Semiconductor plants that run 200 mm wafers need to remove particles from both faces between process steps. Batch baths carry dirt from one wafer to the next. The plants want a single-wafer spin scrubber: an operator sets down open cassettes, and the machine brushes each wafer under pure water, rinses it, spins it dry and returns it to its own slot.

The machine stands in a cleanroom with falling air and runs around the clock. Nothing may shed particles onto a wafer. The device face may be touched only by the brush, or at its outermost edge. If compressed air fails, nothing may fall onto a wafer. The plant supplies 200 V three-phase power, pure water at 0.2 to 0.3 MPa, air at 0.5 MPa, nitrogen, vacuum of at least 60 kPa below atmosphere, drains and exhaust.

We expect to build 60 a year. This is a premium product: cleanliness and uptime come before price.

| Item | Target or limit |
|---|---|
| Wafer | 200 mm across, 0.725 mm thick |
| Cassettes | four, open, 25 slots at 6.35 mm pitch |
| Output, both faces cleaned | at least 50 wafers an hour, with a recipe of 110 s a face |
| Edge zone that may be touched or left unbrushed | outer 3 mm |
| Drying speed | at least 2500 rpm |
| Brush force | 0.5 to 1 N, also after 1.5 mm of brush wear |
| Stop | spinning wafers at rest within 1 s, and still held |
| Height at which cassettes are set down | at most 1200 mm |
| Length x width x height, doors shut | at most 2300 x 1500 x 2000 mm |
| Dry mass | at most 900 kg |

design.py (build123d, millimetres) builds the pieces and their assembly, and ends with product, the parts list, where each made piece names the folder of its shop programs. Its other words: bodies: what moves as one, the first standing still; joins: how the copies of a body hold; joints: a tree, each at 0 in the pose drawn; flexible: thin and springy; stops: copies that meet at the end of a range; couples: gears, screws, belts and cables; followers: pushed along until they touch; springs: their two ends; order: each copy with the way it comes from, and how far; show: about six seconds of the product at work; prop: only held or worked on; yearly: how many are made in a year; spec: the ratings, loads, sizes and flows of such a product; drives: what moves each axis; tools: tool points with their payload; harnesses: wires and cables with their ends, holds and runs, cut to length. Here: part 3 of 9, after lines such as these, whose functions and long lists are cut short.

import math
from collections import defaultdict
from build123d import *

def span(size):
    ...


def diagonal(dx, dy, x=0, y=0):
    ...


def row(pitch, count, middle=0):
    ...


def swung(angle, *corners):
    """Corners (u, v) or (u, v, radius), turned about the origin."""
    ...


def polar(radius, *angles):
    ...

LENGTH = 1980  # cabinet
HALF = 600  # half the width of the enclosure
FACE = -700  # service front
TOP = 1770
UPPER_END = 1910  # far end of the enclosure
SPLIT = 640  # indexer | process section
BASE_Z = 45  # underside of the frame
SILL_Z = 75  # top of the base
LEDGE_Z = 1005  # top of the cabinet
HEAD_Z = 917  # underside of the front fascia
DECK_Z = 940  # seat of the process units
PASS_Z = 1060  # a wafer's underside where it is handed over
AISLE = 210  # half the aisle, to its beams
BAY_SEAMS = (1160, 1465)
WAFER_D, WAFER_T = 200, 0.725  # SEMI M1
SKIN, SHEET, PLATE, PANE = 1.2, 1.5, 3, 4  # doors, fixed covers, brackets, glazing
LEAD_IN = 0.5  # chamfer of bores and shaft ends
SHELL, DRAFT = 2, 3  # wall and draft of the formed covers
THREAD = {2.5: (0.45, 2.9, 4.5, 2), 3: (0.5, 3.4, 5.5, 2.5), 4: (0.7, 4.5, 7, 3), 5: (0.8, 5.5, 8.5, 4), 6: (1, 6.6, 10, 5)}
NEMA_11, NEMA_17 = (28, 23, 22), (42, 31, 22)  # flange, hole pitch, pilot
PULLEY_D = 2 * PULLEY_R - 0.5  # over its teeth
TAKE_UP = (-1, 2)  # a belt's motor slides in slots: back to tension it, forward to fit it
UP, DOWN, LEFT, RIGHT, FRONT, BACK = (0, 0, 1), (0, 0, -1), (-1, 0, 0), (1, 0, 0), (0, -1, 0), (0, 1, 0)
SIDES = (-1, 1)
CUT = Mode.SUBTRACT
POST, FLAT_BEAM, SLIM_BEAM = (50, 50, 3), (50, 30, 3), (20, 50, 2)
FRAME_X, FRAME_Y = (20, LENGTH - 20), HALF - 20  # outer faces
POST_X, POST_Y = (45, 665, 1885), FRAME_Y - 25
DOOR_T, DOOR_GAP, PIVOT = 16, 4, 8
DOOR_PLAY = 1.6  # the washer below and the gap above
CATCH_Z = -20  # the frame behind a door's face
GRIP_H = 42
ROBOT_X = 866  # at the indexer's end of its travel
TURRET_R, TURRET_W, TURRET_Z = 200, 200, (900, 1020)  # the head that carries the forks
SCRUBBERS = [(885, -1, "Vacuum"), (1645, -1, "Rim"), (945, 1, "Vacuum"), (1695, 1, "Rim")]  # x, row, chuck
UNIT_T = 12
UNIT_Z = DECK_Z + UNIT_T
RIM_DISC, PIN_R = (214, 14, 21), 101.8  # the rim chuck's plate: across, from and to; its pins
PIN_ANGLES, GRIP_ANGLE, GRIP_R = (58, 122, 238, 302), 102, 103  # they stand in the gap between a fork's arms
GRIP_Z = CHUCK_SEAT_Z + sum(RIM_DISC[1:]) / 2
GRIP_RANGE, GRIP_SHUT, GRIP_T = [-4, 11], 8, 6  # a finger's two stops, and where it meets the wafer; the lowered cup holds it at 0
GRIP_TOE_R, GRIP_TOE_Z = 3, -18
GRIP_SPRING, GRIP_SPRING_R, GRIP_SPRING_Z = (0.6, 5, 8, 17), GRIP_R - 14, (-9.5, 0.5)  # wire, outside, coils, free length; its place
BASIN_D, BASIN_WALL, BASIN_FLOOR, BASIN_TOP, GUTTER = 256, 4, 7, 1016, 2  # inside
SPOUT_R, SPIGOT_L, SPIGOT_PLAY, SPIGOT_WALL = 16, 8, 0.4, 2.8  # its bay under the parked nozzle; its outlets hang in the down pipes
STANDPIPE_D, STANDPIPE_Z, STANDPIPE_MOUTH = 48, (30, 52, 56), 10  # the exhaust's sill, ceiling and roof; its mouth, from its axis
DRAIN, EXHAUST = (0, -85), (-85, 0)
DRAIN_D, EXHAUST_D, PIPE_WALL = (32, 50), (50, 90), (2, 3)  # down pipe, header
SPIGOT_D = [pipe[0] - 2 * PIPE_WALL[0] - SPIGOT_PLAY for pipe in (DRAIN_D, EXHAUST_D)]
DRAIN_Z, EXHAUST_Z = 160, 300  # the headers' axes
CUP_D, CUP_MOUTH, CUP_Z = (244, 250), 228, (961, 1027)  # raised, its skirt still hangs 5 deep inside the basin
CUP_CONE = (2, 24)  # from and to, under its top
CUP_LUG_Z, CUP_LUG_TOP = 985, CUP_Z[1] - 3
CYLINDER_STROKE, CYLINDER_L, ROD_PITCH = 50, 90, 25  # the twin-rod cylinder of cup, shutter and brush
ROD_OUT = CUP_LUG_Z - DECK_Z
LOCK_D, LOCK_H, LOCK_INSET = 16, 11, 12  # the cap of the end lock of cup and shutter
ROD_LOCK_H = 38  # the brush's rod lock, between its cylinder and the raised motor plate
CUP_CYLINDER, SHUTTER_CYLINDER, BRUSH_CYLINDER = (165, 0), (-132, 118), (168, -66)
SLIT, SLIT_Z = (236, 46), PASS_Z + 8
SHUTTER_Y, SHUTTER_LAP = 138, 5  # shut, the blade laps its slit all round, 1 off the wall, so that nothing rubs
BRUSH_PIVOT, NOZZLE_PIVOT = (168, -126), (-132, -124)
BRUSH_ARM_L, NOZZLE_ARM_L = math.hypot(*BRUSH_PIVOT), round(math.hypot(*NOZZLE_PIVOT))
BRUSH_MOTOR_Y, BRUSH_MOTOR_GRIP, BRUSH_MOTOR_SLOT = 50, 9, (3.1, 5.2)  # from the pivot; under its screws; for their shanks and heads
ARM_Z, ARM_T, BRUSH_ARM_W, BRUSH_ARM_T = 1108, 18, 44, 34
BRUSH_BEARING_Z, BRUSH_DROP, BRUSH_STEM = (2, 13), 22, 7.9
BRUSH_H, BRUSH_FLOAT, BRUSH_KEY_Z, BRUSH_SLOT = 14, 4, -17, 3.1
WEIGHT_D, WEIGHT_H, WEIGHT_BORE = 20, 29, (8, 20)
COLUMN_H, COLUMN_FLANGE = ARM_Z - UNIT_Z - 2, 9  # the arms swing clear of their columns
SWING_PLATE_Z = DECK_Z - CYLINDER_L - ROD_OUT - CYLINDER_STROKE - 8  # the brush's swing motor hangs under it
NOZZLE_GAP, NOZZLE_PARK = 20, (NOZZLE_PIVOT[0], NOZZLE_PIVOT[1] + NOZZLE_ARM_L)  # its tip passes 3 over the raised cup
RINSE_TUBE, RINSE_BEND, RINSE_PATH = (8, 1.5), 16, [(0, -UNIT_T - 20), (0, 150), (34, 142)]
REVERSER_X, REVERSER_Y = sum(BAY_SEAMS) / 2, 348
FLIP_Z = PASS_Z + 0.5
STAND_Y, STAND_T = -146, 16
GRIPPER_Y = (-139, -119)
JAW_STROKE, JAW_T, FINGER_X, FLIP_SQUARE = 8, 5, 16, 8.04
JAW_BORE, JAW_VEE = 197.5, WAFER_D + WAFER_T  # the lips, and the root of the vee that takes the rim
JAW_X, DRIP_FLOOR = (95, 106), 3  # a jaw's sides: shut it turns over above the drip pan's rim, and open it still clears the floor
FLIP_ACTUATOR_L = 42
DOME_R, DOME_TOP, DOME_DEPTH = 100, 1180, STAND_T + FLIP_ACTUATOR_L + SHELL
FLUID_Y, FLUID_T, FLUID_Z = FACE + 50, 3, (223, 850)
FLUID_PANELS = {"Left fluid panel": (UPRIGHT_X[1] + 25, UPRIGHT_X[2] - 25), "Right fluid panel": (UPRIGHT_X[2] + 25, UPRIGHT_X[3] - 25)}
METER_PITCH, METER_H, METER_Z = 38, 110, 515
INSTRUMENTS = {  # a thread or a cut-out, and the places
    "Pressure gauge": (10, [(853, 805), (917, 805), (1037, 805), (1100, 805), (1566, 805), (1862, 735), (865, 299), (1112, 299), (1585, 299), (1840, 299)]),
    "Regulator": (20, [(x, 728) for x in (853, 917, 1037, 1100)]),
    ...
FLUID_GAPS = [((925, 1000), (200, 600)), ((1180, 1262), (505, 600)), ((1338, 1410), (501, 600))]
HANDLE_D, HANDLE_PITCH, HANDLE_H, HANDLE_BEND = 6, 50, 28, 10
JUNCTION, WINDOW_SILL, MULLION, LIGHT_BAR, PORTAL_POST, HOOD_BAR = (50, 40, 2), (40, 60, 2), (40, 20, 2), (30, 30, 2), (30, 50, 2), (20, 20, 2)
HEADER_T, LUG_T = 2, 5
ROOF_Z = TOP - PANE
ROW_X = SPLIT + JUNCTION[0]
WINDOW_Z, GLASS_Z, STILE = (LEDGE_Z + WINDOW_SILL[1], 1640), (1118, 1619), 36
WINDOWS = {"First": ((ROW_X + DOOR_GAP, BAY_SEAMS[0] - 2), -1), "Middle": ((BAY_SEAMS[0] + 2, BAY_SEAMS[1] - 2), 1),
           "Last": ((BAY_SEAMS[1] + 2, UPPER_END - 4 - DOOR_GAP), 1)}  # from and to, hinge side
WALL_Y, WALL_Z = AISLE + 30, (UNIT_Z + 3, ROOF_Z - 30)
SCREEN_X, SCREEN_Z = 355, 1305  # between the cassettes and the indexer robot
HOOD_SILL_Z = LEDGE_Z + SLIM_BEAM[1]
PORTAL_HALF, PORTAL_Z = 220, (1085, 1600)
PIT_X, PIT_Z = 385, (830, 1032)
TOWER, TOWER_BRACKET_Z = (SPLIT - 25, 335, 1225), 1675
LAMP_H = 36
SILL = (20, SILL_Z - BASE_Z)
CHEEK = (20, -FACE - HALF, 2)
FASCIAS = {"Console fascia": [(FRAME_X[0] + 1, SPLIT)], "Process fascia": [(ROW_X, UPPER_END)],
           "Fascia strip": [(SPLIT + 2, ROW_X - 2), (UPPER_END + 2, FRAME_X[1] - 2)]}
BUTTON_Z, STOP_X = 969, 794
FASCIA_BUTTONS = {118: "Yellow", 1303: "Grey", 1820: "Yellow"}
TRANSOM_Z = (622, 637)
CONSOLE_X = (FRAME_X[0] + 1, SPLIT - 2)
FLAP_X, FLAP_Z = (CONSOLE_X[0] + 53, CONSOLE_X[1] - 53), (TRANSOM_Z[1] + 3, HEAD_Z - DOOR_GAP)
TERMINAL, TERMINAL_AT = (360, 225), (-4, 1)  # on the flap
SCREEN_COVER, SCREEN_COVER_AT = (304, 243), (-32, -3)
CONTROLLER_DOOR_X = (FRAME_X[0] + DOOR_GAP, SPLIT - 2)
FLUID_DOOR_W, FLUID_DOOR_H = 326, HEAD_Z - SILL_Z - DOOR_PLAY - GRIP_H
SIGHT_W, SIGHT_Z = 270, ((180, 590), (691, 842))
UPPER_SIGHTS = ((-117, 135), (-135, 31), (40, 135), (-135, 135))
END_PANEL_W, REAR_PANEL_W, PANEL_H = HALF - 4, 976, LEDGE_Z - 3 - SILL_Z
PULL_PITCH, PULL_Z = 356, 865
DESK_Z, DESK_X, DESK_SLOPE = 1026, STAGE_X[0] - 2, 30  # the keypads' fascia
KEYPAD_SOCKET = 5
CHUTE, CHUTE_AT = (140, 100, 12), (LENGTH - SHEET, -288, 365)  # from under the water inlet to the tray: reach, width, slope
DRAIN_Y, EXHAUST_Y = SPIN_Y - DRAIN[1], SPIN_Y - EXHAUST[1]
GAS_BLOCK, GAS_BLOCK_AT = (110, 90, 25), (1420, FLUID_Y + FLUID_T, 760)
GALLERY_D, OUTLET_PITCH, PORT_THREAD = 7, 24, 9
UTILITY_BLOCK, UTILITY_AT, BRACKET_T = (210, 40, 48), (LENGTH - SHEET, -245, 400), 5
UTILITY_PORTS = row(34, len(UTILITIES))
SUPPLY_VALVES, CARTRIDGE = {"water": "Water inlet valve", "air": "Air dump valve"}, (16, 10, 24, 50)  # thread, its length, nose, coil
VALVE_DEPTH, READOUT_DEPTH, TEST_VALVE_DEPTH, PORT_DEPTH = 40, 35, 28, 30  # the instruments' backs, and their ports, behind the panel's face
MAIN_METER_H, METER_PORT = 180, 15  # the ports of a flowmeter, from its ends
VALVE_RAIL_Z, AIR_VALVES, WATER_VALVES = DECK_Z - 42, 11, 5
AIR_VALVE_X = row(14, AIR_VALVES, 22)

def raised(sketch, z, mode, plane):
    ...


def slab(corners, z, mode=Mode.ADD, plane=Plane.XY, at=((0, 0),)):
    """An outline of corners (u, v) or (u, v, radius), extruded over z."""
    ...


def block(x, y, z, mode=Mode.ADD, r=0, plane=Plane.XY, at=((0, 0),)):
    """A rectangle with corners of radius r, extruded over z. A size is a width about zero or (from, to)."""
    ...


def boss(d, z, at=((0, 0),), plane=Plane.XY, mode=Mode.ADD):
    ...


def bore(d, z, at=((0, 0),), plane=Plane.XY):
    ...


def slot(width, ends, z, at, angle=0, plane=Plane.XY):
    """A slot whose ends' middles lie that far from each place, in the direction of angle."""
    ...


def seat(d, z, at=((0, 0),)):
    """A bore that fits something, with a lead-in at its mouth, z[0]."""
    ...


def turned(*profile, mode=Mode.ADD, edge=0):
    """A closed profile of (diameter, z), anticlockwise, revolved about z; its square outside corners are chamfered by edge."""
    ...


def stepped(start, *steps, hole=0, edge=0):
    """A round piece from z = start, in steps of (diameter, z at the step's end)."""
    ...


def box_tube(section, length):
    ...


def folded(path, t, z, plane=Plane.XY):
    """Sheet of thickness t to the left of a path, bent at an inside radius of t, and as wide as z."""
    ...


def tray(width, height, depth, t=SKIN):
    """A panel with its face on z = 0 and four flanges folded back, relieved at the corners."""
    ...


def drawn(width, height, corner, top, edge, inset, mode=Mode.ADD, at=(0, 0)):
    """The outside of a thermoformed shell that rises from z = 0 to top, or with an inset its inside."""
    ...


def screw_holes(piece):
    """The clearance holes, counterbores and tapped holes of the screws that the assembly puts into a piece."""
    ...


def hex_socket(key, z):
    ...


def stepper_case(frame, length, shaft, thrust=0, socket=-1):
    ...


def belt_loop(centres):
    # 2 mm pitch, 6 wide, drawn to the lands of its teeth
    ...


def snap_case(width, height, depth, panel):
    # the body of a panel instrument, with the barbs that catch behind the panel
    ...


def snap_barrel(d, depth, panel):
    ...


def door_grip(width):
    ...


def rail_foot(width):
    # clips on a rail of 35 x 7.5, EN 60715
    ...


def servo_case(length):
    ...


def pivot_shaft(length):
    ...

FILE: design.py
def make_grip_finger():
    with BuildPart() as part:
        rim, plate, spring, floor = PASS_Z - GRIP_Z + WAFER_T, (RIM_DISC[2] - RIM_DISC[1]) / 2, GRIP_SPRING_R - GRIP_R, GRIP_SPRING_Z[0]
        slope = (CUP_D[0] - CUP_MOUTH) / 2 / (CUP_CONE[1] - CUP_CONE[0])
        cone = CUP_MOUTH / 2 + slope * (CUP_Z[1] - CUP_CONE[0] - GRIP_Z - GRIP_TOE_Z)
        toe, face = cone - GRIP_TOE_R * math.hypot(1, slope) - GRIP_R - 0.05, WAFER_D / 2 - GRIP_R
        tail = [(-20, floor - 3, 2), (-2, floor - 3, 3), (toe - 1, GRIP_TOE_Z - 2), (toe + 1, GRIP_TOE_Z + 1), (3.5, -5, 3), (3.5, 4)]
        hook = swung(-GRIP_SHUT, (0.5, rim + 2.5, 0.5), (face - 1, rim + 2.5, 0.5), (face - 1, rim + 1.2), (face, rim + 0.2), (face, 8, 2))
        upper_heel = swung(-GRIP_RANGE[1], (-14, plate + 3, 1), (-14, plate), (-4, plate, 2))
        lower_heel = swung(-GRIP_RANGE[0], (-4, -plate, 2), (spring + 4.3, -plate), (spring - 4.3, -plate), (-20.5, -plate))
        slab(tail + hook + upper_heel + lower_heel[:2] + [(spring + 4.3, floor, 1.6), (spring - 4.2, floor, 1.6)] + lower_heel[2:], GRIP_T)
        boss(2 * GRIP_TOE_R, GRIP_T, [(toe, GRIP_TOE_Z)])
        bore(2.1, GRIP_T)
    return part.part


def make_grip_spring():
    with BuildPart() as part:
        wire, outside = GRIP_SPRING[:2]
        stepped(0, (outside, GRIP_SPRING_Z[1] - GRIP_SPRING_Z[0]), hole=outside - 2 * wire)
    return part.part


def make_grip_finger_axle():
    with BuildPart() as part:
        stepped(0, (2, 16), edge=0.2)
    return part.part


def basin_outline(wall, z, mode=Mode.ADD):
    """A circle, drawn out to a spout under the parked nozzle."""
    park, big, small = Vector(NOZZLE_PARK), BASIN_D / 2 + wall, SPOUT_R + wall
    toward, half = math.degrees(math.atan2(park.Y, park.X)), math.degrees(math.acos((big - small) / park.length))
    with BuildSketch() as shape:
        with BuildLine():
            bowl = ThreePointArc(*polar(big, toward + half, toward + 180, toward - half))
            spout = ThreePointArc(*[park + Vector(p) for p in polar(small, toward - half, toward, toward + half)])
            Line(bowl @ 1, spout @ 0)
            Line(spout @ 1, bowl @ 0)
        make_face()
    raised(shape.sketch, z, mode, Plane.XY)


def make_basin():
    # it lifts out for cleaning; the drain leaves its gutter, the exhaust a roofed standpipe that opens toward the spindle
    with BuildPart() as part:
        top, (sill, ceiling, roof) = BASIN_TOP - UNIT_Z, STANDPIPE_Z
        basin_outline(BASIN_WALL, (0, top))
        basin_outline(0, (BASIN_FLOOR, top), CUT)
        bore(CUP_D[0], (BASIN_FLOOR - GUTTER, top))
        boss(72, (0, top - 2))
        bore(64, (0, top))
        boss(STANDPIPE_D, (0, roof), [EXHAUST])
        block((STANDPIPE_MOUTH, STANDPIPE_D / 2 + 1), STANDPIPE_D, (sill, roof), CUT, at=[EXHAUST])
        for spot, spigot, end in zip((DRAIN, EXHAUST), SPIGOT_D, (BASIN_FLOOR, ceiling)):
            boss(spigot, (-SPIGOT_L, 0), [spot])
            bore(spigot - 2 * SPIGOT_WALL, (-SPIGOT_L, end), [spot])
    return part.part


def make_drain_pipe():
    with BuildPart() as part:
        stepped(DRAIN_Z + 12 - UNIT_Z, (DRAIN_D[0], -1), hole=DRAIN_D[0] - 2 * PIPE_WALL[0])
        screw_holes("Drain pipe")
    return part.part


def make_exhaust_pipe():
    with BuildPart() as part:
        stepped(EXHAUST_Z + 25 - UNIT_Z, (EXHAUST_D[0], -1), hole=EXHAUST_D[0] - 2 * PIPE_WALL[0])
    return part.part


def make_splash_cup():
    # its cone turns the water down, and its skirt drips into the basin
    with BuildPart() as part:
        top, (inside, outside) = CUP_Z[1] - CUP_Z[0], CUP_D
        turned((inside, 0), (outside, 0), (outside, CUP_LUG_TOP - CUP_Z[0]), (CUP_MOUTH + 4, top), (CUP_MOUTH, top), (CUP_MOUTH, top - CUP_CONE[0]), (inside, top - CUP_CONE[1]))
    return part.part


def make_cup_lug():
    # it reaches over the basin's rim
    with BuildPart() as part:
        high, near = CUP_LUG_TOP - CUP_LUG_Z, CUP_D[1] / 2 - 5
        slab([(near, -20), (CUP_CYLINDER[0] + 22, -20, 3), (CUP_CYLINDER[0] + 22, 20, 3), (near, 20)], (0, high))
        bore(CUP_D[1], (0, high))
        block((0, BASIN_D / 2 + BASIN_WALL + 3), 50, (0, BASIN_TOP + 1 - CUP_LUG_Z), CUT)
        screw_holes("Cup lug")
    return part.part


def make_shutter():
    with BuildPart() as part:
        x, y = -SHUTTER_CYLINDER[0], SHUTTER_Y - SHUTTER_CYLINDER[1]
        folded([(-8, 0), (y + 2, 0), (y + 2, 20)], 2, 44, Plane.YZ)
        block((-22, x + SLIT[0] / 2 + SHUTTER_LAP), (y, y + 2), row(SLIT[1] + 2 * SHUTTER_LAP, 2, SLIT_Z - CUP_LUG_Z - CYLINDER_STROKE))
        screw_holes("Shutter")
    return part.part


def pivot_column(spigot):
    # the bearing of a pivot shaft
    stepped(-8, (spigot, 0), (56, COLUMN_FLANGE), (34, COLUMN_H), hole=20, edge=LEAD_IN)


def make_arm_column():
    with BuildPart() as part:
        pivot_column(30.06)
    return part.part


def make_nozzle_column():
    with BuildPart() as part:
        pivot_column(29.9)
        screw_holes("Nozzle column")
    return part.part


def make_brush_pivot_shaft():
    with BuildPart() as part:
        pivot_shaft(ARM_Z + ARM_T - SWING_PLATE_Z - 9)
        screw_holes("Brush pivot shaft")
    return part.part


def make_nozzle_pivot_shaft():
    with BuildPart() as part:
        pivot_shaft(ARM_Z + ARM_T - DECK_Z - 9)
        screw_holes("Nozzle pivot shaft")
    return part.part


def make_swing_motor_plate():
    with BuildPart() as part:
        block(46, (-23, BRUSH_CYLINDER[1] - BRUSH_PIVOT[1] + 10), (0, 8), r=3)
        seat(NEMA_17[2] + 0.1, (0, 8))
        screw_holes("Swing motor plate")
    return part.part


def make_brush_arm():
    with BuildPart() as part:
        motor, spindle, floor = (0, BRUSH_MOTOR_Y), (0, BRUSH_ARM_L), BRUSH_BEARING_Z[1]
        block(BRUSH_ARM_W, (-22, BRUSH_ARM_L + 22), (0, BRUSH_ARM_T), r=4)
        block(BRUSH_ARM_W, (-22, 18), (ARM_T, BRUSH_ARM_T), CUT)
        seat(16, (0, ARM_T))
        block(15, (BRUSH_MOTOR_Y, BRUSH_ARM_L), (floor, BRUSH_ARM_T), CUT)  # the belt's trench
        slot(18, TAKE_UP, (floor, BRUSH_ARM_T), [motor], 90)
        slot(NEMA_11[2] + 0.1, TAKE_UP, (BRUSH_ARM_T, BRUSH_ARM_T - 2.5), [motor], 90)
        for width, top in zip(BRUSH_MOTOR_SLOT, (BRUSH_ARM_T, BRUSH_ARM_T - BRUSH_MOTOR_GRIP)):
            slot(width, TAKE_UP, (0, top), diagonal(NEMA_11[1], NEMA_11[1], *motor), 90)
        bore(27, (floor, BRUSH_ARM_T), [spindle])
        seat(22.02, BRUSH_BEARING_Z[::-1], [spindle])
        bore(14, (0, floor), [spindle])
        screw_holes("Brush arm")
    return part.part


def make_brush_spindle():
    with BuildPart() as part:
        low, high = BRUSH_BEARING_Z
        turned((0, -BRUSH_DROP), (BRUSH_STEM, -BRUSH_DROP), (BRUSH_STEM, low - 2), (7.98, low - 1), (7.98, high), (11, high), (11, high + 2), (5, high + 2), (5, high + 18),
               (0, high + 18), edge=0.3)
        slot(BRUSH_SLOT, (0, BRUSH_FLOAT), 12, [(0, BRUSH_KEY_Z + (BRUSH_SLOT - 3) / 2)], 90, Plane.YZ)
    return part.part


def motor_hood(inset, mode=Mode.ADD):
    drawn(39, 62, 9, 39, 5, inset, mode, (0, BRUSH_MOTOR_Y))


def make_brush_arm_cover():
    # a lid on the belt's trench, drawn up into a hood over the motor
    with BuildPart() as part:
        block(BRUSH_ARM_W, (15, BRUSH_ARM_L + 18), (0, SHELL))
        motor_hood(0)
        motor_hood(SHELL, CUT)
        screw_holes("Brush arm cover")
    return part.part


def make_brush_pot():
    with BuildPart() as part:
        top = PASS_Z + 12 - UNIT_Z
        turned((0, -UNIT_T - 12), (16.06, -UNIT_T - 12), (16.06, 0), (26, 0), (26, top - 36), (46, top - 26), (46, top), (40, top), (40, top - 24), (20, top - 30), (0, top - 30), edge=LEAD_IN)
        bore(8, (-UNIT_T - 12, top))
        screw_holes("Brush pot")
    return part.part


def make_nozzle_arm():
    with BuildPart() as part:
        block(30, (-15, NOZZLE_ARM_L + 15), (0, ARM_T), r=14)
        seat(16, (0, ARM_T))
        screw_holes("Nozzle arm")
    return part.part


def make_rinse_nozzle():
    with BuildPart() as part:
        with BuildLine(Plane.XZ) as path:
            FilletPolyline(*RINSE_PATH, radius=RINSE_BEND)
        with BuildSketch(Plane.XY.offset(RINSE_PATH[0][1])) as tube:
            Circle(RINSE_TUBE[0] / 2)
            Circle(RINSE_TUBE[0] / 2 - RINSE_TUBE[1], mode=CUT)
        sweep(tube.sketch, path.line)
    return part.part


def make_spin_motor_case():
    with BuildPart() as part:
        servo_case(100)
        screw_holes("Spin motor case")
    return part.part


def make_spin_motor_shaft():
    with BuildPart() as part:
        boss(14, (-39.9, 30))
    return part.part


def make_spin_coupling():
    with BuildPart() as part:
        stepped(0, (40, 14), (34, 30), (40, 44), hole=14)
    return part.part


def cylinder_body():
    block(54, 24, (-CYLINDER_L, 0), r=2)
    bore(8.1, (-CYLINDER_STROKE - 21, 0), [(x, 0) for x in span(ROD_PITCH)])
    block(ROD_PITCH + 8.2, 8.2, (-CYLINDER_STROKE - 20.1, -13.9), CUT)


def cylinder_rods():
    boss(8, (-CYLINDER_STROKE - 20, ROD_OUT), [(x, 0) for x in span(ROD_PITCH)])
    block(ROD_PITCH, 6, (-CYLINDER_STROKE - 20, -CYLINDER_STROKE - 14))


def make_lift_cylinder_body():
    with BuildPart() as part:
        # at the upper end of the stroke a sprung pin drops into the rod; only the air that drives it down draws the pin, so nothing sinks when air fails
        cylinder_body()
        boss(LOCK_D, (-12 - LOCK_H, -12), [(ROD_PITCH / 2, -LOCK_INSET)], Plane.XZ)
        screw_holes("Lift cylinder body")
    return part.part


def make_lift_cylinder_rods():
    with BuildPart() as part:
        cylinder_rods()
        screw_holes("Lift cylinder rods")
    return part.part


def make_brush_cylinder_body():
    with BuildPart() as part:
        # a sprung lock round the rods grips at any height; air at either port holds it open
        cylinder_body()
        block(50, 22, (0, ROD_LOCK_H), r=2)
        bore(8.1, (0, ROD_LOCK_H), [(x, 0) for x in span(ROD_PITCH)])
        screw_holes("Brush cylinder body")
    return part.part


def make_brush_cylinder_rods():
    with BuildPart() as part:
        cylinder_rods()
        screw_holes("Brush cylinder rods")
    return part.part


def make_swing_motor_case():
    with BuildPart() as part:
        stepper_case(NEMA_17, 80, 8, socket=1)
        screw_holes("Swing motor case")
    return part.part


def make_swing_motor_shaft():
    with BuildPart() as part:
        boss(8, (-19.9, 25))
        block((3.5, 4), 8, (8, 25), CUT)
    return part.part


def make_brush_motor_case():
    with BuildPart() as part:
        stepper_case(NEMA_11, 32, 5, socket=1)
        screw_holes("Brush motor case")
    return part.part


def make_brush_motor_shaft():
    with BuildPart() as part:
        stepped(-19.9, (5, 3), (16, 4), (PULLEY_D, 11), (16, 19))
    return part.part


def make_brush_belt():
    with BuildPart() as part:
        belt_loop(BRUSH_ARM_L - BRUSH_MOTOR_Y)
    return part.part


def make_brush_bearing_inner_ring():
    with BuildPart() as part:
        stepped(0, (12, 11), hole=8)
    return part.part


def make_brush_bearing_outer_ring():
    with BuildPart() as part:
        stepped(0, (22, 11), hole=12.2)
    return part.part


def make_brush_weight():
    with BuildPart() as part:
        stepped(0, (WEIGHT_D, WEIGHT_H), edge=LEAD_IN)
        bore(WEIGHT_BORE[0], (WEIGHT_H - WEIGHT_BORE[1], WEIGHT_H))
        screw_holes("Brush weight")
    return part.part


def make_brush():
    with BuildPart() as part:
        stepped(-BRUSH_H, (25, -4), (30, 0), (5, 6))
    return part.part


def make_sonic_nozzle():
    with BuildPart() as part:
        tip = PASS_Z + NOZZLE_GAP - ARM_Z
        turned((4, tip), (8, tip), (28, -14), (28, 0), (16, 0), (16, ARM_T), (10, ARM_T), (10, ARM_T + 14), (4, ARM_T + 14))
    return part.part


# ---------------------------------------------------------------- Reversers


def make_reverser_base():
    with BuildPart() as part:
        block(BAY_SEAMS[1] - BAY_SEAMS[0] + 24, (-62, REVERSER_Y - STAND_Y - AISLE - 32), (0, UNIT_T), r=4)
        block(260, (24, 236), (DRIP_FLOOR, UNIT_T), CUT, r=12)  # drip pan
        bore(8, (0, DRIP_FLOOR), [(0, 40)])  # it drains into the leak tray
        screw_holes("Reverser base")
    return part.part


def make_reverser_stand():
    with BuildPart() as part:
        slab([(-50, UNIT_Z - FLIP_Z), (50, UNIT_Z - FLIP_Z), (34, 34, 12), (-34, 34, 12)], (-STAND_T, 0))
        seat(41.98, (0, -12))
        bore(34, (-STAND_T, 0))
        screw_holes("Reverser stand")
    return part.part


def make_flip_hub():
    with BuildPart() as part:
        stepped(-14, (20.01, 0), (26, 1), (56, GRIPPER_Y[0] - STAND_Y), edge=LEAD_IN)
        block(FLIP_SQUARE, FLIP_SQUARE, (-14, 10), CUT)  # broached for the actuator's square
        screw_holes("Flip hub")
    return part.part


def make_reverser_jaw():
    with BuildPart() as part:
        inner, outer = JAW_X
        slab([(6, -116, 2), (outer, -116, 14), (outer, 34, 4), (inner, 34), (inner, -70, 10), (inner - 34, -104, 10), (6, -104, 2)], JAW_T)
        bore(JAW_BORE, JAW_T)
        turned((JAW_VEE - 4, -2), (JAW_VEE, 0), (JAW_VEE - 4, 2), mode=CUT)
        screw_holes("Reverser jaw")
    return part.part


def dome(inset, mode=Mode.ADD):
    drawn(2 * DOME_R, 2 * (DOME_TOP - UNIT_Z), 90, -DOME_DEPTH, 8, inset, mode)


def make_reverser_cover():
    with BuildPart() as part:
        dome(0)
        dome(SHELL, CUT)
        split(bisect_by=Plane.ZX.offset(0.5))  # clear of the base
        screw_holes("Reverser cover")
    return part.part

def make_flip_actuator_case():
    with BuildPart() as part:
        stepped(-FLIP_ACTUATOR_L, (62, 0))
        bore(12.1, (-20, 0))
        screw_holes("Flip actuator case")
    return part.part


def make_flip_actuator_shaft():
    with BuildPart() as part:
        boss(12, (-19.9, 1))
        block(8, 8, (1, 18))
    return part.part


def make_gripper_body():
    with BuildPart() as part:
        block(72, 44, (0, GRIPPER_Y[1] - GRIPPER_Y[0]), r=3)
        block(2 * (FINGER_X + JAW_STROKE + 10.1), 10.1, (14, 20), CUT)
        block(2 * (FINGER_X - 10.1), 10.1, (14, 20))
        screw_holes("Gripper body")
    return part.part


def make_gripper_finger():
    with BuildPart() as part:
        block(20, 10, (-5.9, 0.5))
        block(20, (-9, 5), (0.5, 2.5))
        block(20, (-9, -JAW_T / 2), (2.5, 15))
        screw_holes("Gripper finger")
    return part.part


# ---------------------------------------------------------------- Fluid panels


def fluid_panel(piece):
    # x as in the machine, from the panel's left edge; y is the height over its lower edge
    x0, x1 = FLUID_PANELS[piece]
    shift, through = [(-x0, -FLUID_Z[0])], (-FLUID_T, 0)
    folded([(0, 26), (0, -FLUID_T), (x1 - x0, -FLUID_T), (x1 - x0, 26)], FLUID_T, (FLUID_Z[0] - FLUID_Z[1], 0), Plane.XZ)
    for x, z in FLUID_GAPS:
        if x0 < x[0] < x1:
            block(x, z, through, CUT, r=3, at=shift)
    for size, spots in INSTRUMENTS.values():
        spots = [(x - x0, z - FLUID_Z[0]) for x, z in spots if x0 < x < x1]
        if spots and isinstance(size, tuple):
            block(size[0] + 0.2, size[1] + 0.2, through, CUT, at=spots)


def flowmeter(tubes, high=METER_H, tube=6):
    spots = [(x, 0) for x in row(METER_PITCH, tubes)]
    snap_case(tubes * METER_PITCH - 8, high - 10, 14, FLUID_T)
    block(METER_PITCH - 6, high, (0, 18), r=3, at=spots)
    block(18, high - 40, (5, 18), CUT, r=4, at=spots)
    boss(10, high - 38, [(x, 9) for x, _ in spots], Plane.XZ)
    boss(14, (18, 28), [(x, high / 2 - 10) for x, _ in spots])
    boss(tube + 4, (-PORT_DEPTH, -14), [(x, y) for x, _ in spots for y in span(high - 2 * METER_PORT)])


def readout(width, height):
    snap_case(width, height, READOUT_DEPTH, FLUID_T)
    block(width + 6, height + 6, (0, 6), r=2)
    block(width - 6, (-2, height / 2 - 1), (5.5, 6), CUT)
    boss(5, (6, 7), [(x, 4 - height / 2) for x in row(11, 3)])


def lock_nut(stem):
    # an instrument is turned until its dial or ports stand right, and its own nut jams it there on the panel
    slab(polar((stem + 5) / math.sqrt(3), *range(0, 360, 60)), (0, 3))


def valve_knob(stem, d, high):
    stepped(-VALVE_DEPTH, (stem - 2, -10), (stem, 8), (d, high))
    lock_nut(stem)
    bore(d / 6, (10, high), polar(d / 2, *range(0, 360, 45)))


def make_panel_handle():
    with BuildPart() as part:
        near, far = span(HANDLE_PITCH)
        with BuildLine(Plane.YZ) as path:
            FilletPolyline((near, 0), (near, HANDLE_H), (far, HANDLE_H), (far, 0), radius=HANDLE_BEND)
        with BuildSketch() as rod:
            with Locations((0, near)):
                Circle(HANDLE_D / 2)
        sweep(rod.sketch, path.line)
    return part.part


def make_left_fluid_panel():
    with BuildPart() as part:
        fluid_panel("Left fluid panel")
        screw_holes("Left fluid panel")
    return part.part


def make_right_fluid_panel():
    with BuildPart() as part:
        fluid_panel("Right fluid panel")
        screw_holes("Right fluid panel")
    return part.part


def make_pressure_gauge():
    with BuildPart() as part:
        stepped(-PORT_DEPTH - 5, (8, -12), (10, 5), (48, 18), (51, 24))
        lock_nut(10)
        bore(44, (22, 24))
        block(1.5, (-5, 18), (22, 23))
    return part.part


def make_regulator():
    with BuildPart() as part:
        valve_knob(20, 34, 30)
    return part.part


def make_needle_valve():
    with BuildPart() as part:
        valve_knob(12, 22, 24)
    return part.part


def make_stop_valve():
    with BuildPart() as part:
        valve_knob(20, 38, 20)
        block(9, 34, (20, 32), r=3)
    return part.part


def make_test_valve():
    with BuildPart() as part:
        stepped(-TEST_VALVE_DEPTH, (8, -10), (10, 9))
        lock_nut(10)
    return part.part


def make_exhaust_monitor():
    with BuildPart() as part:
        readout(*INSTRUMENTS["Exhaust monitor"][0])
    return part.part


def make_pressure_switch():
    with BuildPart() as part:
        readout(*INSTRUMENTS["Pressure switch"][0])
    return part.part


def make_single_flowmeter():
    with BuildPart() as part:
        flowmeter(1)
    return part.part


def make_double_flowmeter():
    with BuildPart() as part:
        flowmeter(2)
    return part.part


def make_triple_flowmeter():
    with BuildPart() as part:
        flowmeter(3)
    return part.part


def make_fivefold_flowmeter():
    with BuildPart() as part:
        flowmeter(5)
    return part.part


def make_main_flowmeter():
    with BuildPart() as part:
        flowmeter(1, MAIN_METER_H, 12)
    return part.part


def make_gas_manifold():
    # three galleries, drilled from the inlets at x = 0
    with BuildPart() as part:
        block((-GAS_BLOCK[0], 0), GAS_BLOCK[1], (0, GAS_BLOCK[2]), r=3)
        screw_holes("Gas manifold")
    return part.part


def make_air_valve_terminal():
    with BuildPart() as part:
        block(220, 50, (0, 44), r=2)
        block(13, (-20, 25), (44, 72), at=[(x, 0) for x in AIR_VALVE_X])
        rail_foot(220)
    return part.part


def make_water_valve_block():
    with BuildPart() as part:
        block(220, 50, (0, 40), r=2)
        boss(28, (40, 76), [(x, 0) for x in row(34, WATER_VALVES)])
        rail_foot(220)
    return part.part


# ---------------------------------------------------------------- Enclosure and hood


def sash(name):
    (x0, x1), high = WINDOWS[name][0], WINDOW_Z[1] - WINDOW_Z[0] - DOOR_PLAY
    tray(x1 - x0, high, DOOR_T)
    block(x1 - x0 - 2 * STILE, [z - WINDOW_Z[0] - 1 - high / 2 for z in GLASS_Z], (-SKIN, 0), CUT, r=3)


def sash_pane(name):
    x0, x1 = WINDOWS[name][0]
    block(x1 - x0 - 2 * STILE + 20, GLASS_Z[1] - GLASS_Z[0] + 20, (0, PANE), r=3)


def aisle_wall(side):
    block((0, UPPER_END - SPLIT - 1), (0, WALL_Z[1] - WALL_Z[0]), PANE)
    slits = [x for x, s, _ in SCRUBBERS if s == side] + [REVERSER_X]
    block(*SLIT, PANE, CUT, r=3.2, at=[(x - SPLIT - 1, SLIT_Z - WALL_Z[0]) for x in slits])


def make_junction_post():
    with BuildPart() as part:
        box_tube(JUNCTION, TOP - 2 - LEDGE_Z)
        screw_holes("Junction post")
    return part.part


def make_junction_cap():
    with BuildPart() as part:
        block(*JUNCTION[:2], (0, 2), r=3)
        block(JUNCTION[0] - 5, JUNCTION[1] - 4, (-16, 0), r=3)
        screw_holes("Junction cap")
    return part.part


def make_window_sill():
    with BuildPart() as part:
        box_tube(WINDOW_SILL, UPPER_END - ROW_X)
        screw_holes("Window sill")
    return part.part


def make_window_header():
    with BuildPart() as part:
        high = TOP - WINDOW_Z[1]
        folded([(-40, 0), (0, 0), (0, high), (-40, high)], HEADER_T, UPPER_END - ROW_X, Plane.YZ)
        screw_holes("Window header")
    return part.part


def make_mullion():
    with BuildPart() as part:
        box_tube(MULLION, WINDOW_Z[1] - WINDOW_Z[0])
        screw_holes("Mullion")
    return part.part


def make_end_jamb():
    with BuildPart() as part:
        block(4, 20, (0, WINDOW_Z[1] - WINDOW_Z[0]))
    return part.part


def make_roof_tie():
    with BuildPart() as part:
        box_tube(LIGHT_BAR, HALF - 2 - WALL_Y)
    return part.part


def make_aisle_top_rail():
    with BuildPart() as part:
        box_tube(LIGHT_BAR, UPPER_END - SPLIT - 30)
        screw_holes("Aisle top rail")
    return part.part


def make_aisle_post():
    with BuildPart() as part:
        box_tube(LIGHT_BAR, WALL_Z[1] - DECK_Z)
        screw_holes("Aisle post")
    return part.part


def make_aisle_tie():
    with BuildPart() as part:
        box_tube(LIGHT_BAR, 2 * AISLE)
    return part.part


def make_portal_beam():
    with BuildPart() as part:
        box_tube(LIGHT_BAR, 2 * (HALF - JUNCTION[1]))
    return part.part


def make_portal_post():
    with BuildPart() as part:
        box_tube(PORTAL_POST, WALL_Z[1] - DECK_Z)
        screw_holes("Portal post")
    return part.part


def make_hood_sill():
    with BuildPart() as part:
        box_tube(SLIM_BEAM, SPLIT - 20)
        screw_holes("Hood sill")
    return part.part


def make_hood_top_rail():
    with BuildPart() as part:
        box_tube(HOOD_BAR, SPLIT - 20)
        screw_holes("Hood top rail")
    return part.part


def make_hood_corner_post():
    with BuildPart() as part:
        box_tube(HOOD_BAR, ROOF_Z - LEDGE_Z)
        screw_holes("Hood corner post")
    return part.part


def make_hood_screen_post():
    with BuildPart() as part:
        box_tube(HOOD_BAR, ROOF_Z - 20 - HOOD_SILL_Z)
    return part.part


def make_hood_cross_rail():
    with BuildPart() as part:
        box_tube(HOOD_BAR, 2 * FRAME_Y)
        screw_holes("Hood cross rail")
    return part.part


def make_enclosure_lug():
    with BuildPart() as part:
        block(30, (-10, HALF - 40 - POST_Y + 15), (0, LUG_T))
        screw_holes("Enclosure lug")
    return part.part


def make_hood_lug():
    with BuildPart() as part:
        block(24, (-10, FRAME_Y - POST_Y + 15), (0, LUG_T))
        screw_holes("Hood lug")
    return part.part


def make_bulkhead():
    with BuildPart() as part:
        block(2 * FRAME_Y - 2, (0, ROOF_Z - PIT_Z[1]), (0, SHEET))
        block(2 * PORTAL_HALF + 2, (-10, PORTAL_Z[1] + 1 - PIT_Z[1]), (0, SHEET), CUT, r=5)
        screw_holes("Bulkhead")
    return part.part


def make_portal_pane():
    with BuildPart() as part:
        block(2 * PORTAL_HALF, (0, PORTAL_Z[1] - PORTAL_Z[0]), (0, PANE), r=6)
        screw_holes("Portal pane")
    return part.part


def make_fork_guard():
    with BuildPart() as part:
        stepped(0, (2 * TURRET_R + 4, PANE), hole=2 * TURRET_R - 40)
        slab([(0, 0), *polar(2 * TURRET_R, 132, 228)], (0, PANE), Mode.INTERSECT)
        block((SPLIT - ROBOT_X, 10 - TURRET_R), 76, (0, PANE))
        fillet([edge for edge in part.edges().filter_by(Axis.Z) if abs(abs(edge.center().Y) - 38) < 0.1 and edge.center().X > -TURRET_R - 3], 4)
    return part.part


def make_front_aisle_wall():
    with BuildPart() as part:
        aisle_wall(-1)
        screw_holes("Front aisle wall")
    return part.part


def make_rear_aisle_wall():
    with BuildPart() as part:
        aisle_wall(1)
        screw_holes("Rear aisle wall")
    return part.part


def make_bay_partition():
    with BuildPart() as part:
        block((0, HALF - 42 - WALL_Y - PANE), (0, WALL_Z[1] - WALL_Z[0]), PANE)
    return part.part


def make_bay_end_pane():
    with BuildPart() as part:
        block((0, HALF - WALL_Y), (0, TOP - LEDGE_Z - 3), PANE)
        screw_holes("Bay end pane")
    return part.part


def make_aisle_end_pane():
    with BuildPart() as part:
        block(2 * WALL_Y - 2, (0, TOP - LEDGE_Z - 3), (0, PANE), r=3)
        screw_holes("Aisle end pane")
    return part.part


def make_hood_side_pane():
    with BuildPart() as part:
        block((0, SPLIT - 1), (0, TOP - HOOD_SILL_Z + 25), PANE, r=3)
        screw_holes("Hood side pane")
    return part.part


def make_hood_end_pane():
    with BuildPart() as part:
        block(2 * HALF, (0, TOP - WINDOW_Z[1]), (0, PANE), r=3)
        screw_holes("Hood end pane")
    return part.part


def make_hood_screen():
    with BuildPart() as part:
        block(2 * FRAME_Y - 2, (0, ROOF_Z - 1 - SCREEN_Z), (0, PANE), r=3)
        screw_holes("Hood screen")
    return part.part


def make_hood_roof():
    # the room's clean air falls through the slots
    with BuildPart() as part:
        block((0, SPLIT - 1), 2 * HALF, (0, PANE), r=3)
        block(260, 10, (0, PANE), CUT, r=4, at=[(x, y) for x in (185, 500) for y in row(60, 18)])
        screw_holes("Hood roof")
    return part.part


def make_process_roof():
    with BuildPart() as part:
        block((0, UPPER_END - SPLIT), 2 * HALF - 82, (0, PANE), r=3)
        block(10, 260, (0, PANE), CUT, r=4, at=[(x - SPLIT, y) for x in row(60, 7, 915) + row(60, 4, REVERSER_X) + row(60, 6, 1680) for y in row(400, 3)])
        screw_holes("Process roof")
    return part.part


def make_pit_side_liner():
    with BuildPart() as part:
        folded([(19, 0), (0, 0), (0, -390)], SHEET, SPLIT - 2 - PIT_X, Plane.YZ)
        screw_holes("Pit side liner")
    return part.part


def make_pit_grille():
    with BuildPart() as part:
        high = PIT_Z[1] - PIT_Z[0]
        block(2 * FRAME_Y - 44, (0, high), (0, SHEET))
        bore(6, (0, SHEET), [(y, high - 14 - 10 * k) for k in range(8) for y in row(12, 34 - k % 2)])
        screw_holes("Pit grille")
    return part.part


def make_first_window_sash():
    with BuildPart() as part:
        sash("First")
        screw_holes("First window sash")
    return part.part


def make_middle_window_sash():
    with BuildPart() as part:
        sash("Middle")
        screw_holes("Middle window sash")
    return part.part


def make_last_window_sash():
    with BuildPart() as part:
        sash("Last")
        screw_holes("Last window sash")
    return part.part


def make_first_window_pane():
    with BuildPart() as part:
        sash_pane("First")
    return part.part


def make_middle_window_pane():
    with BuildPart() as part:
        sash_pane("Middle")
    return part.part


def make_last_window_pane():
    with BuildPart() as part:
        sash_pane("Last")
    return part.part


def make_tower_base():
    with BuildPart() as part:
        neck, bracket = 3 * LAMP_H, TOWER_BRACKET_Z - TOWER[2]
        turned((0, -4), (36, -4), (40, 0), (6, 0), (6, neck), (40, neck), (40, neck + 20), (18, neck + 45), (18, bracket + 40), (0, bracket + 40))
        block((4, SPLIT - SHEET - TOWER[0]), 44, row(100, 2, bracket), r=3)
        screw_holes("Tower base")
    return part.part


def make_red_lamp():
    with BuildPart() as part:
        stepped(0, (40, LAMP_H - 2), (37, LAMP_H), hole=6)
    return part.part


def make_amber_lamp():
    return make_red_lamp()


def make_green_lamp():
    return make_red_lamp()


# ---------------------------------------------------------------- Cabinet skin


def desk_z(x):
    return DESK_Z + x * math.tan(math.radians(DESK_SLOPE))


def fascia(piece):
    # the origin is at its left end, on the face, at the buttons' height
    (x0, x1), top = FASCIAS[piece][0], LEDGE_Z + SHEET - BUTTON_Z
    folded([(top, FACE + HALF + 0.5), (top, 0), (HEAD_Z - BUTTON_Z, 0)], SHEET, (0, x1 - x0), Plane.YZ)
    for x, d in [(x, 40.2) for x in FASCIA_BUTTONS] + [(STOP_X, 52.2)]:
        if x0 < x < x1:
            bore(d, (-SHEET, 0), [(x - x0, 0)])


def fluid_door(k):
    middle = SILL_Z + 1 + FLUID_DOOR_H / 2
    tray(FLUID_DOOR_W, FLUID_DOOR_H, DOOR_T)
    for x, z in zip((SIGHT_W, UPPER_SIGHTS[k]), SIGHT_Z):
        block(x, (z[0] - middle, z[1] - middle), (-SKIN, 0), CUT, r=3)


def make_front_sill():
    with BuildPart() as part:
        block(FRAME_X[1] - FRAME_X[0], (0, SILL[1]), (0, SILL[0]))
        screw_holes("Front sill")
    return part.part


def make_rear_sill():
    with BuildPart() as part:
        block(LENGTH, (0, SILL[1]), (0, SILL[0]))
        screw_holes("Rear sill")
    return part.part


def make_end_sill():
    with BuildPart() as part:
        block(HALF + FRAME_Y, (0, SILL[1]), (0, SILL[0]))
        screw_holes("End sill")
    return part.part


def make_cheek():
    with BuildPart() as part:
        box_tube(CHEEK, LEDGE_Z - BASE_Z)
        screw_holes("Cheek")
    return part.part


def make_cheek_cap():
    with BuildPart() as part:
        block(*CHEEK[:2], (0, SHEET), r=3)
    return part.part


def make_console_fascia():
    with BuildPart() as part:
        fascia("Console fascia")
        screw_holes("Console fascia")
    return part.part


def make_process_fascia():
    with BuildPart() as part:
        fascia("Process fascia")
        screw_holes("Process fascia")
    return part.part


def make_fascia_strip():
    with BuildPart() as part:
        fascia("Fascia strip")
        screw_holes("Fascia strip")
    return part.part


def make_transom():
    with BuildPart() as part:
        block(CONSOLE_X[1] - CONSOLE_X[0], (0, TRANSOM_Z[1] - TRANSOM_Z[0]), (CATCH_Z, 0))
        screw_holes("Transom")
    return part.part


def make_flap_stop():
    with BuildPart() as part:
        block(FLAP_X[1] - FLAP_X[0], (0, 8), (CATCH_Z, -DOOR_T))
    return part.part


def make_console_stile():
    with BuildPart() as part:
        block(DOOR_T, 50, (0, HEAD_Z - 1 - TRANSOM_Z[1]))
        screw_holes("Console stile")
    return part.part


def make_console_flap():
    with BuildPart() as part:
        tray(FLAP_X[1] - FLAP_X[0], FLAP_Z[1] - FLAP_Z[0], DOOR_T, SHEET)
        block(TERMINAL[0] - 19.8, TERMINAL[1] - 19.8, (-SHEET, 0), CUT, at=[TERMINAL_AT])
        screw_holes("Console flap")
    return part.part


def make_screen_cover():
    with BuildPart() as part:
        block(*SCREEN_COVER, (0, 3), r=3)
    return part.part


def make_controller_door():
    with BuildPart() as part:
        tray(CONTROLLER_DOOR_X[1] - CONTROLLER_DOOR_X[0], TRANSOM_Z[0] - SILL_Z - DOOR_PLAY - GRIP_H, DOOR_T)
        screw_holes("Controller door")
    return part.part


def make_controller_door_grip():
    with BuildPart() as part:
        door_grip(CONTROLLER_DOOR_X[1] - CONTROLLER_DOOR_X[0])
        screw_holes("Controller door grip")
    return part.part


def make_fluid_door_1():
    with BuildPart() as part:
        fluid_door(0)
        screw_holes("Fluid door 1")
    return part.part


def make_fluid_door_2():
    with BuildPart() as part:
        fluid_door(1)
        screw_holes("Fluid door 2")
    return part.part


def make_fluid_door_3():
    with BuildPart() as part:
        fluid_door(2)
        screw_holes("Fluid door 3")
    return part.part


def make_fluid_door_4():
    with BuildPart() as part:
        fluid_door(3)
        screw_holes("Fluid door 4")
    return part.part


def make_fluid_door_grip():
    with BuildPart() as part:
        door_grip(FLUID_DOOR_W)
        screw_holes("Fluid door grip")
    return part.part


def make_fluid_door_pane():
    with BuildPart() as part:
        block(SIGHT_W + 16, SIGHT_Z[1][1] - SIGHT_Z[0][0] + 16, (0, PANE), r=3)
    return part.part


def make_end_panel():
    with BuildPart() as part:
        tray(END_PANEL_W, PANEL_H, DOOR_T)
        screw_holes("End panel")
    return part.part


def make_panel_pull():
    with BuildPart() as part:
        folded([(11, 0), (11, 20), (-11, 20)], PLATE, 100, Plane.YZ)
    return part.part


def rear_cover(vents):
    tray(REAR_PANEL_W, PANEL_H, DOOR_T)
    block(100, 24, (-SKIN, 0), CUT, r=11, at=[(x, PULL_Z + 45 - SILL_Z - PANEL_H / 2) for x in span(600)])
    block(6, 80, (-SKIN, 0), CUT, r=2.9, at=[(x, 120 - PANEL_H / 2) for x in row(24, vents)])


def make_rear_panel():
    with BuildPart() as part:
        rear_cover(29)
        screw_holes("Rear panel")
    return part.part


def make_mains_panel():
    with BuildPart() as part:
        rear_cover(25)
        screw_holes("Mains panel")
    return part.part


def make_panel_lock_screw():
    with BuildPart() as part:
        stepped(CATCH_Z - 6, (5, CATCH_Z), (8, 0), (14, 4))
        hex_socket(4, (1, 4))
    return part.part


def make_utility_panel():
    with BuildPart() as part:
        top = LEDGE_Z + SHEET - SILL_Z
        folded([(top, UPPER_END - LENGTH + 1), (top, 0), (0, 0), (0, -SILL[0] + 0.5)], SHEET, 2 * HALF - 1, Plane.YZ)
        block((FRAME_Y - 1, HALF), (0, 3 * SHEET), (-SILL[0], 0), CUT)
        for d, y, z in ((DRAIN_D[1], DRAIN_Y, DRAIN_Z), (EXHAUST_D[1], EXHAUST_Y, EXHAUST_Z)):
            bore(d + 2, (-SHEET, 0), [(s * y, z - SILL_Z) for s in SIDES])
        bore(26, (-SHEET, 0), [(UTILITY_AT[1] + y, UTILITY_AT[2] - SILL_Z) for y in UTILITY_PORTS])
        screw_holes("Utility panel")
    return part.part


def make_utility_block():
    # the fab's fittings go into its ports from outside, the machine's from within
    with BuildPart() as part:
        block(*UTILITY_BLOCK[:2], (-UTILITY_BLOCK[2], 0), r=4)
        screw_holes("Utility block")
    return part.part


def make_supply_valve():
    # a cartridge across a passage of the utility block
    with BuildPart() as part:
        d, threaded, nose, coil = CARTRIDGE
        stepped(-nose, (d - 3, -threaded), (d, 8), (24, coil), edge=1)
        slab(polar(13, *range(0, 360, 60)), (0, 7))
        bore(GALLERY_D, d, [(0, -UTILITY_BLOCK[1] / 2)], Plane.YZ)
    return part.part


def make_drip_chute():
    with BuildPart() as part:
        reach, width, slope = CHUTE
        folded([(-reach, -reach * math.tan(math.radians(slope))), (0, 0), (0, 14)], SHEET, width, Plane.XZ)
    return part.part


def make_keypad_fascia():
    with BuildPart() as part:
        top, back = desk_z(DESK_X) - LEDGE_Z, FRAME_X[0] - SHEET
        folded([(DESK_X, top - 13), (DESK_X, top), (0, DESK_Z - LEDGE_Z), (0, 0), (back, 0), (back, -18)], SHEET, 2 * FRAME_Y - 2, Plane.XZ)
        screw_holes("Keypad fascia")
    return part.part


def make_stage_keypad():
    with BuildPart() as part:
        block(158, 32, (0, 2), r=3)
        block(11, 6, (-KEYPAD_SOCKET, 0))  # its socket passes the desk
        block((-74, -32), 27, (0.4, 2), CUT, r=2)
        block(21, (-14, 5), (2, 3.5), r=2, at=[(x, 0) for x in row(25.5, 3, 38)])
        block(21, (7, 13), (0.6, 2), CUT, r=1.5, at=[(x, 0) for x in row(51, 2, 38)])  # lamps
        boss(3, (0.6, 1.6), [(x - 7.5, 10) for x in row(51, 2, 38)])
        bore(3, (2.5, 3.5), [(x - 7.5, 2) for x in row(25.5, 3, 38)])
        for s in SIDES:
            slab([(x - 14, s * y) for x, y in ((-10, 2), (-5, 2), (0, 8), (5, 2), (10, 2), (0, 13))], (2, 3.5))
    return part.part


def make_button_bezel():
    with BuildPart() as part:
        snap_barrel(40, 40, SHEET)
        turned((35, 0), (46, 0), (46, 2), (42, 5), (35, 5))
    return part.part


def make_yellow_button():
    with BuildPart() as part:
        turned((0, 0), (34.6, 0), (34.6, 4), (28, 5.5), (0, 6))
    return part.part


def make_grey_button():
    return make_yellow_button()


def make_stop_shroud():
    with BuildPart() as part:
        snap_barrel(52, 55, SHEET)
        block(58, 58, (0, 1.5), r=3)
        bore(48, (-22, 1.5))
    return part.part


def make_stop_button():
    with BuildPart() as part:
        turned((0, -22), (18, -22), (18, -9), (38, -9), (38, -3), (28, 0), (0, 1))
    return part.part


def make_operator_terminal():
    with BuildPart() as part:
        snap_case(TERMINAL[0] - 20, TERMINAL[1] - 20, 45, SHEET)
        block(*TERMINAL, (0, 5), r=4)
        block(246, 185, (4, 5), CUT, at=[(-32, 0)])
        block(11, 10, (5, 6.5), r=1.5, at=[(x, y) for x in row(15, 3, 150) for y in row(15, 4, 60)])
        boss(12, (5, 7), [(x, y) for x in row(24, 2, 150) for y in (0, -45)])
    return part.part


def make_flap_button():
    with BuildPart() as part:
        snap_barrel(10, 8, SHEET)
        turned((0, 0), (16, 0), (16, 2), (10, 3), (14, 8), (0, 9))
    return part.part


def make_flap_hinge_body():
    with BuildPart() as part:
        block(10, (-5, PIVOT - SHEET), (-40, -2))
        bore(6.05, (-20, 0))
        screw_holes("Flap hinge body")
    return part.part


def make_flap_hinge_shaft():
    with BuildPart() as part:
        stepped(-19.9, (6, 4.5), (6.08, 13))  # over its knurl
    return part.part


def make_panel_pin():
    with BuildPart() as part:
        turned((0, -6), (4, -6), (4, 0), (5, 0), (5, 1.8), (4, 2.5), (0, 2.5))
    return part.part


# ---------------------------------------------------------------- Assembly
PLACES, HOLES, BODIES, SCREWS, BODY_OF = defaultdict(list), defaultdict(list), defaultdict(list, frame=[]), {}, {}
JOINS, JOINTS, STOPS, COUPLES, FOLLOWERS, SPRINGS, DRIVES, TOOLS, HARNESSES, JAMBS = [], [], [], [], [], [], [], [], [], {}


def at(x=0, y=0, z=0, up=UP, along=None):
    """The place of a piece whose z points along up; on a wall its y points to the ceiling."""
    return Plane((x, y, z), x_dir=along or (RIGHT if up[2] else (-up[1], up[0], 0)), z_dir=up).location


def point(place, p):
    return tuple(round(v, 3) + 0 for v in (place * Pos(*p)).position)


def direction(place, way):
    return tuple(round(v, 5) + 0 for v in (place * Pos(*way)).position - place.position)


def place_of(copy):
    piece, _, number = copy.rpartition("-")
    return PLACES[piece][int(number) - 1]


def copies(piece, shape):
    return [place * shape for place in PLACES[piece]]


def thread(d, pitch, z0, z1, male=True, x=0, y=0):
    return [{"male": male, "d": d, "pitch": pitch, "from": [x, y, z0], "to": [x, y, z1]}]


def tapped(piece):
    return [{"male": False, "d": d, "pitch": THREAD[d][0], "from": mouth, "to": [m + depth * w for m, w in zip(mouth, way)]}
            for kind, d, depth, mouth, way in HOLES[piece] if kind == "tapped"]
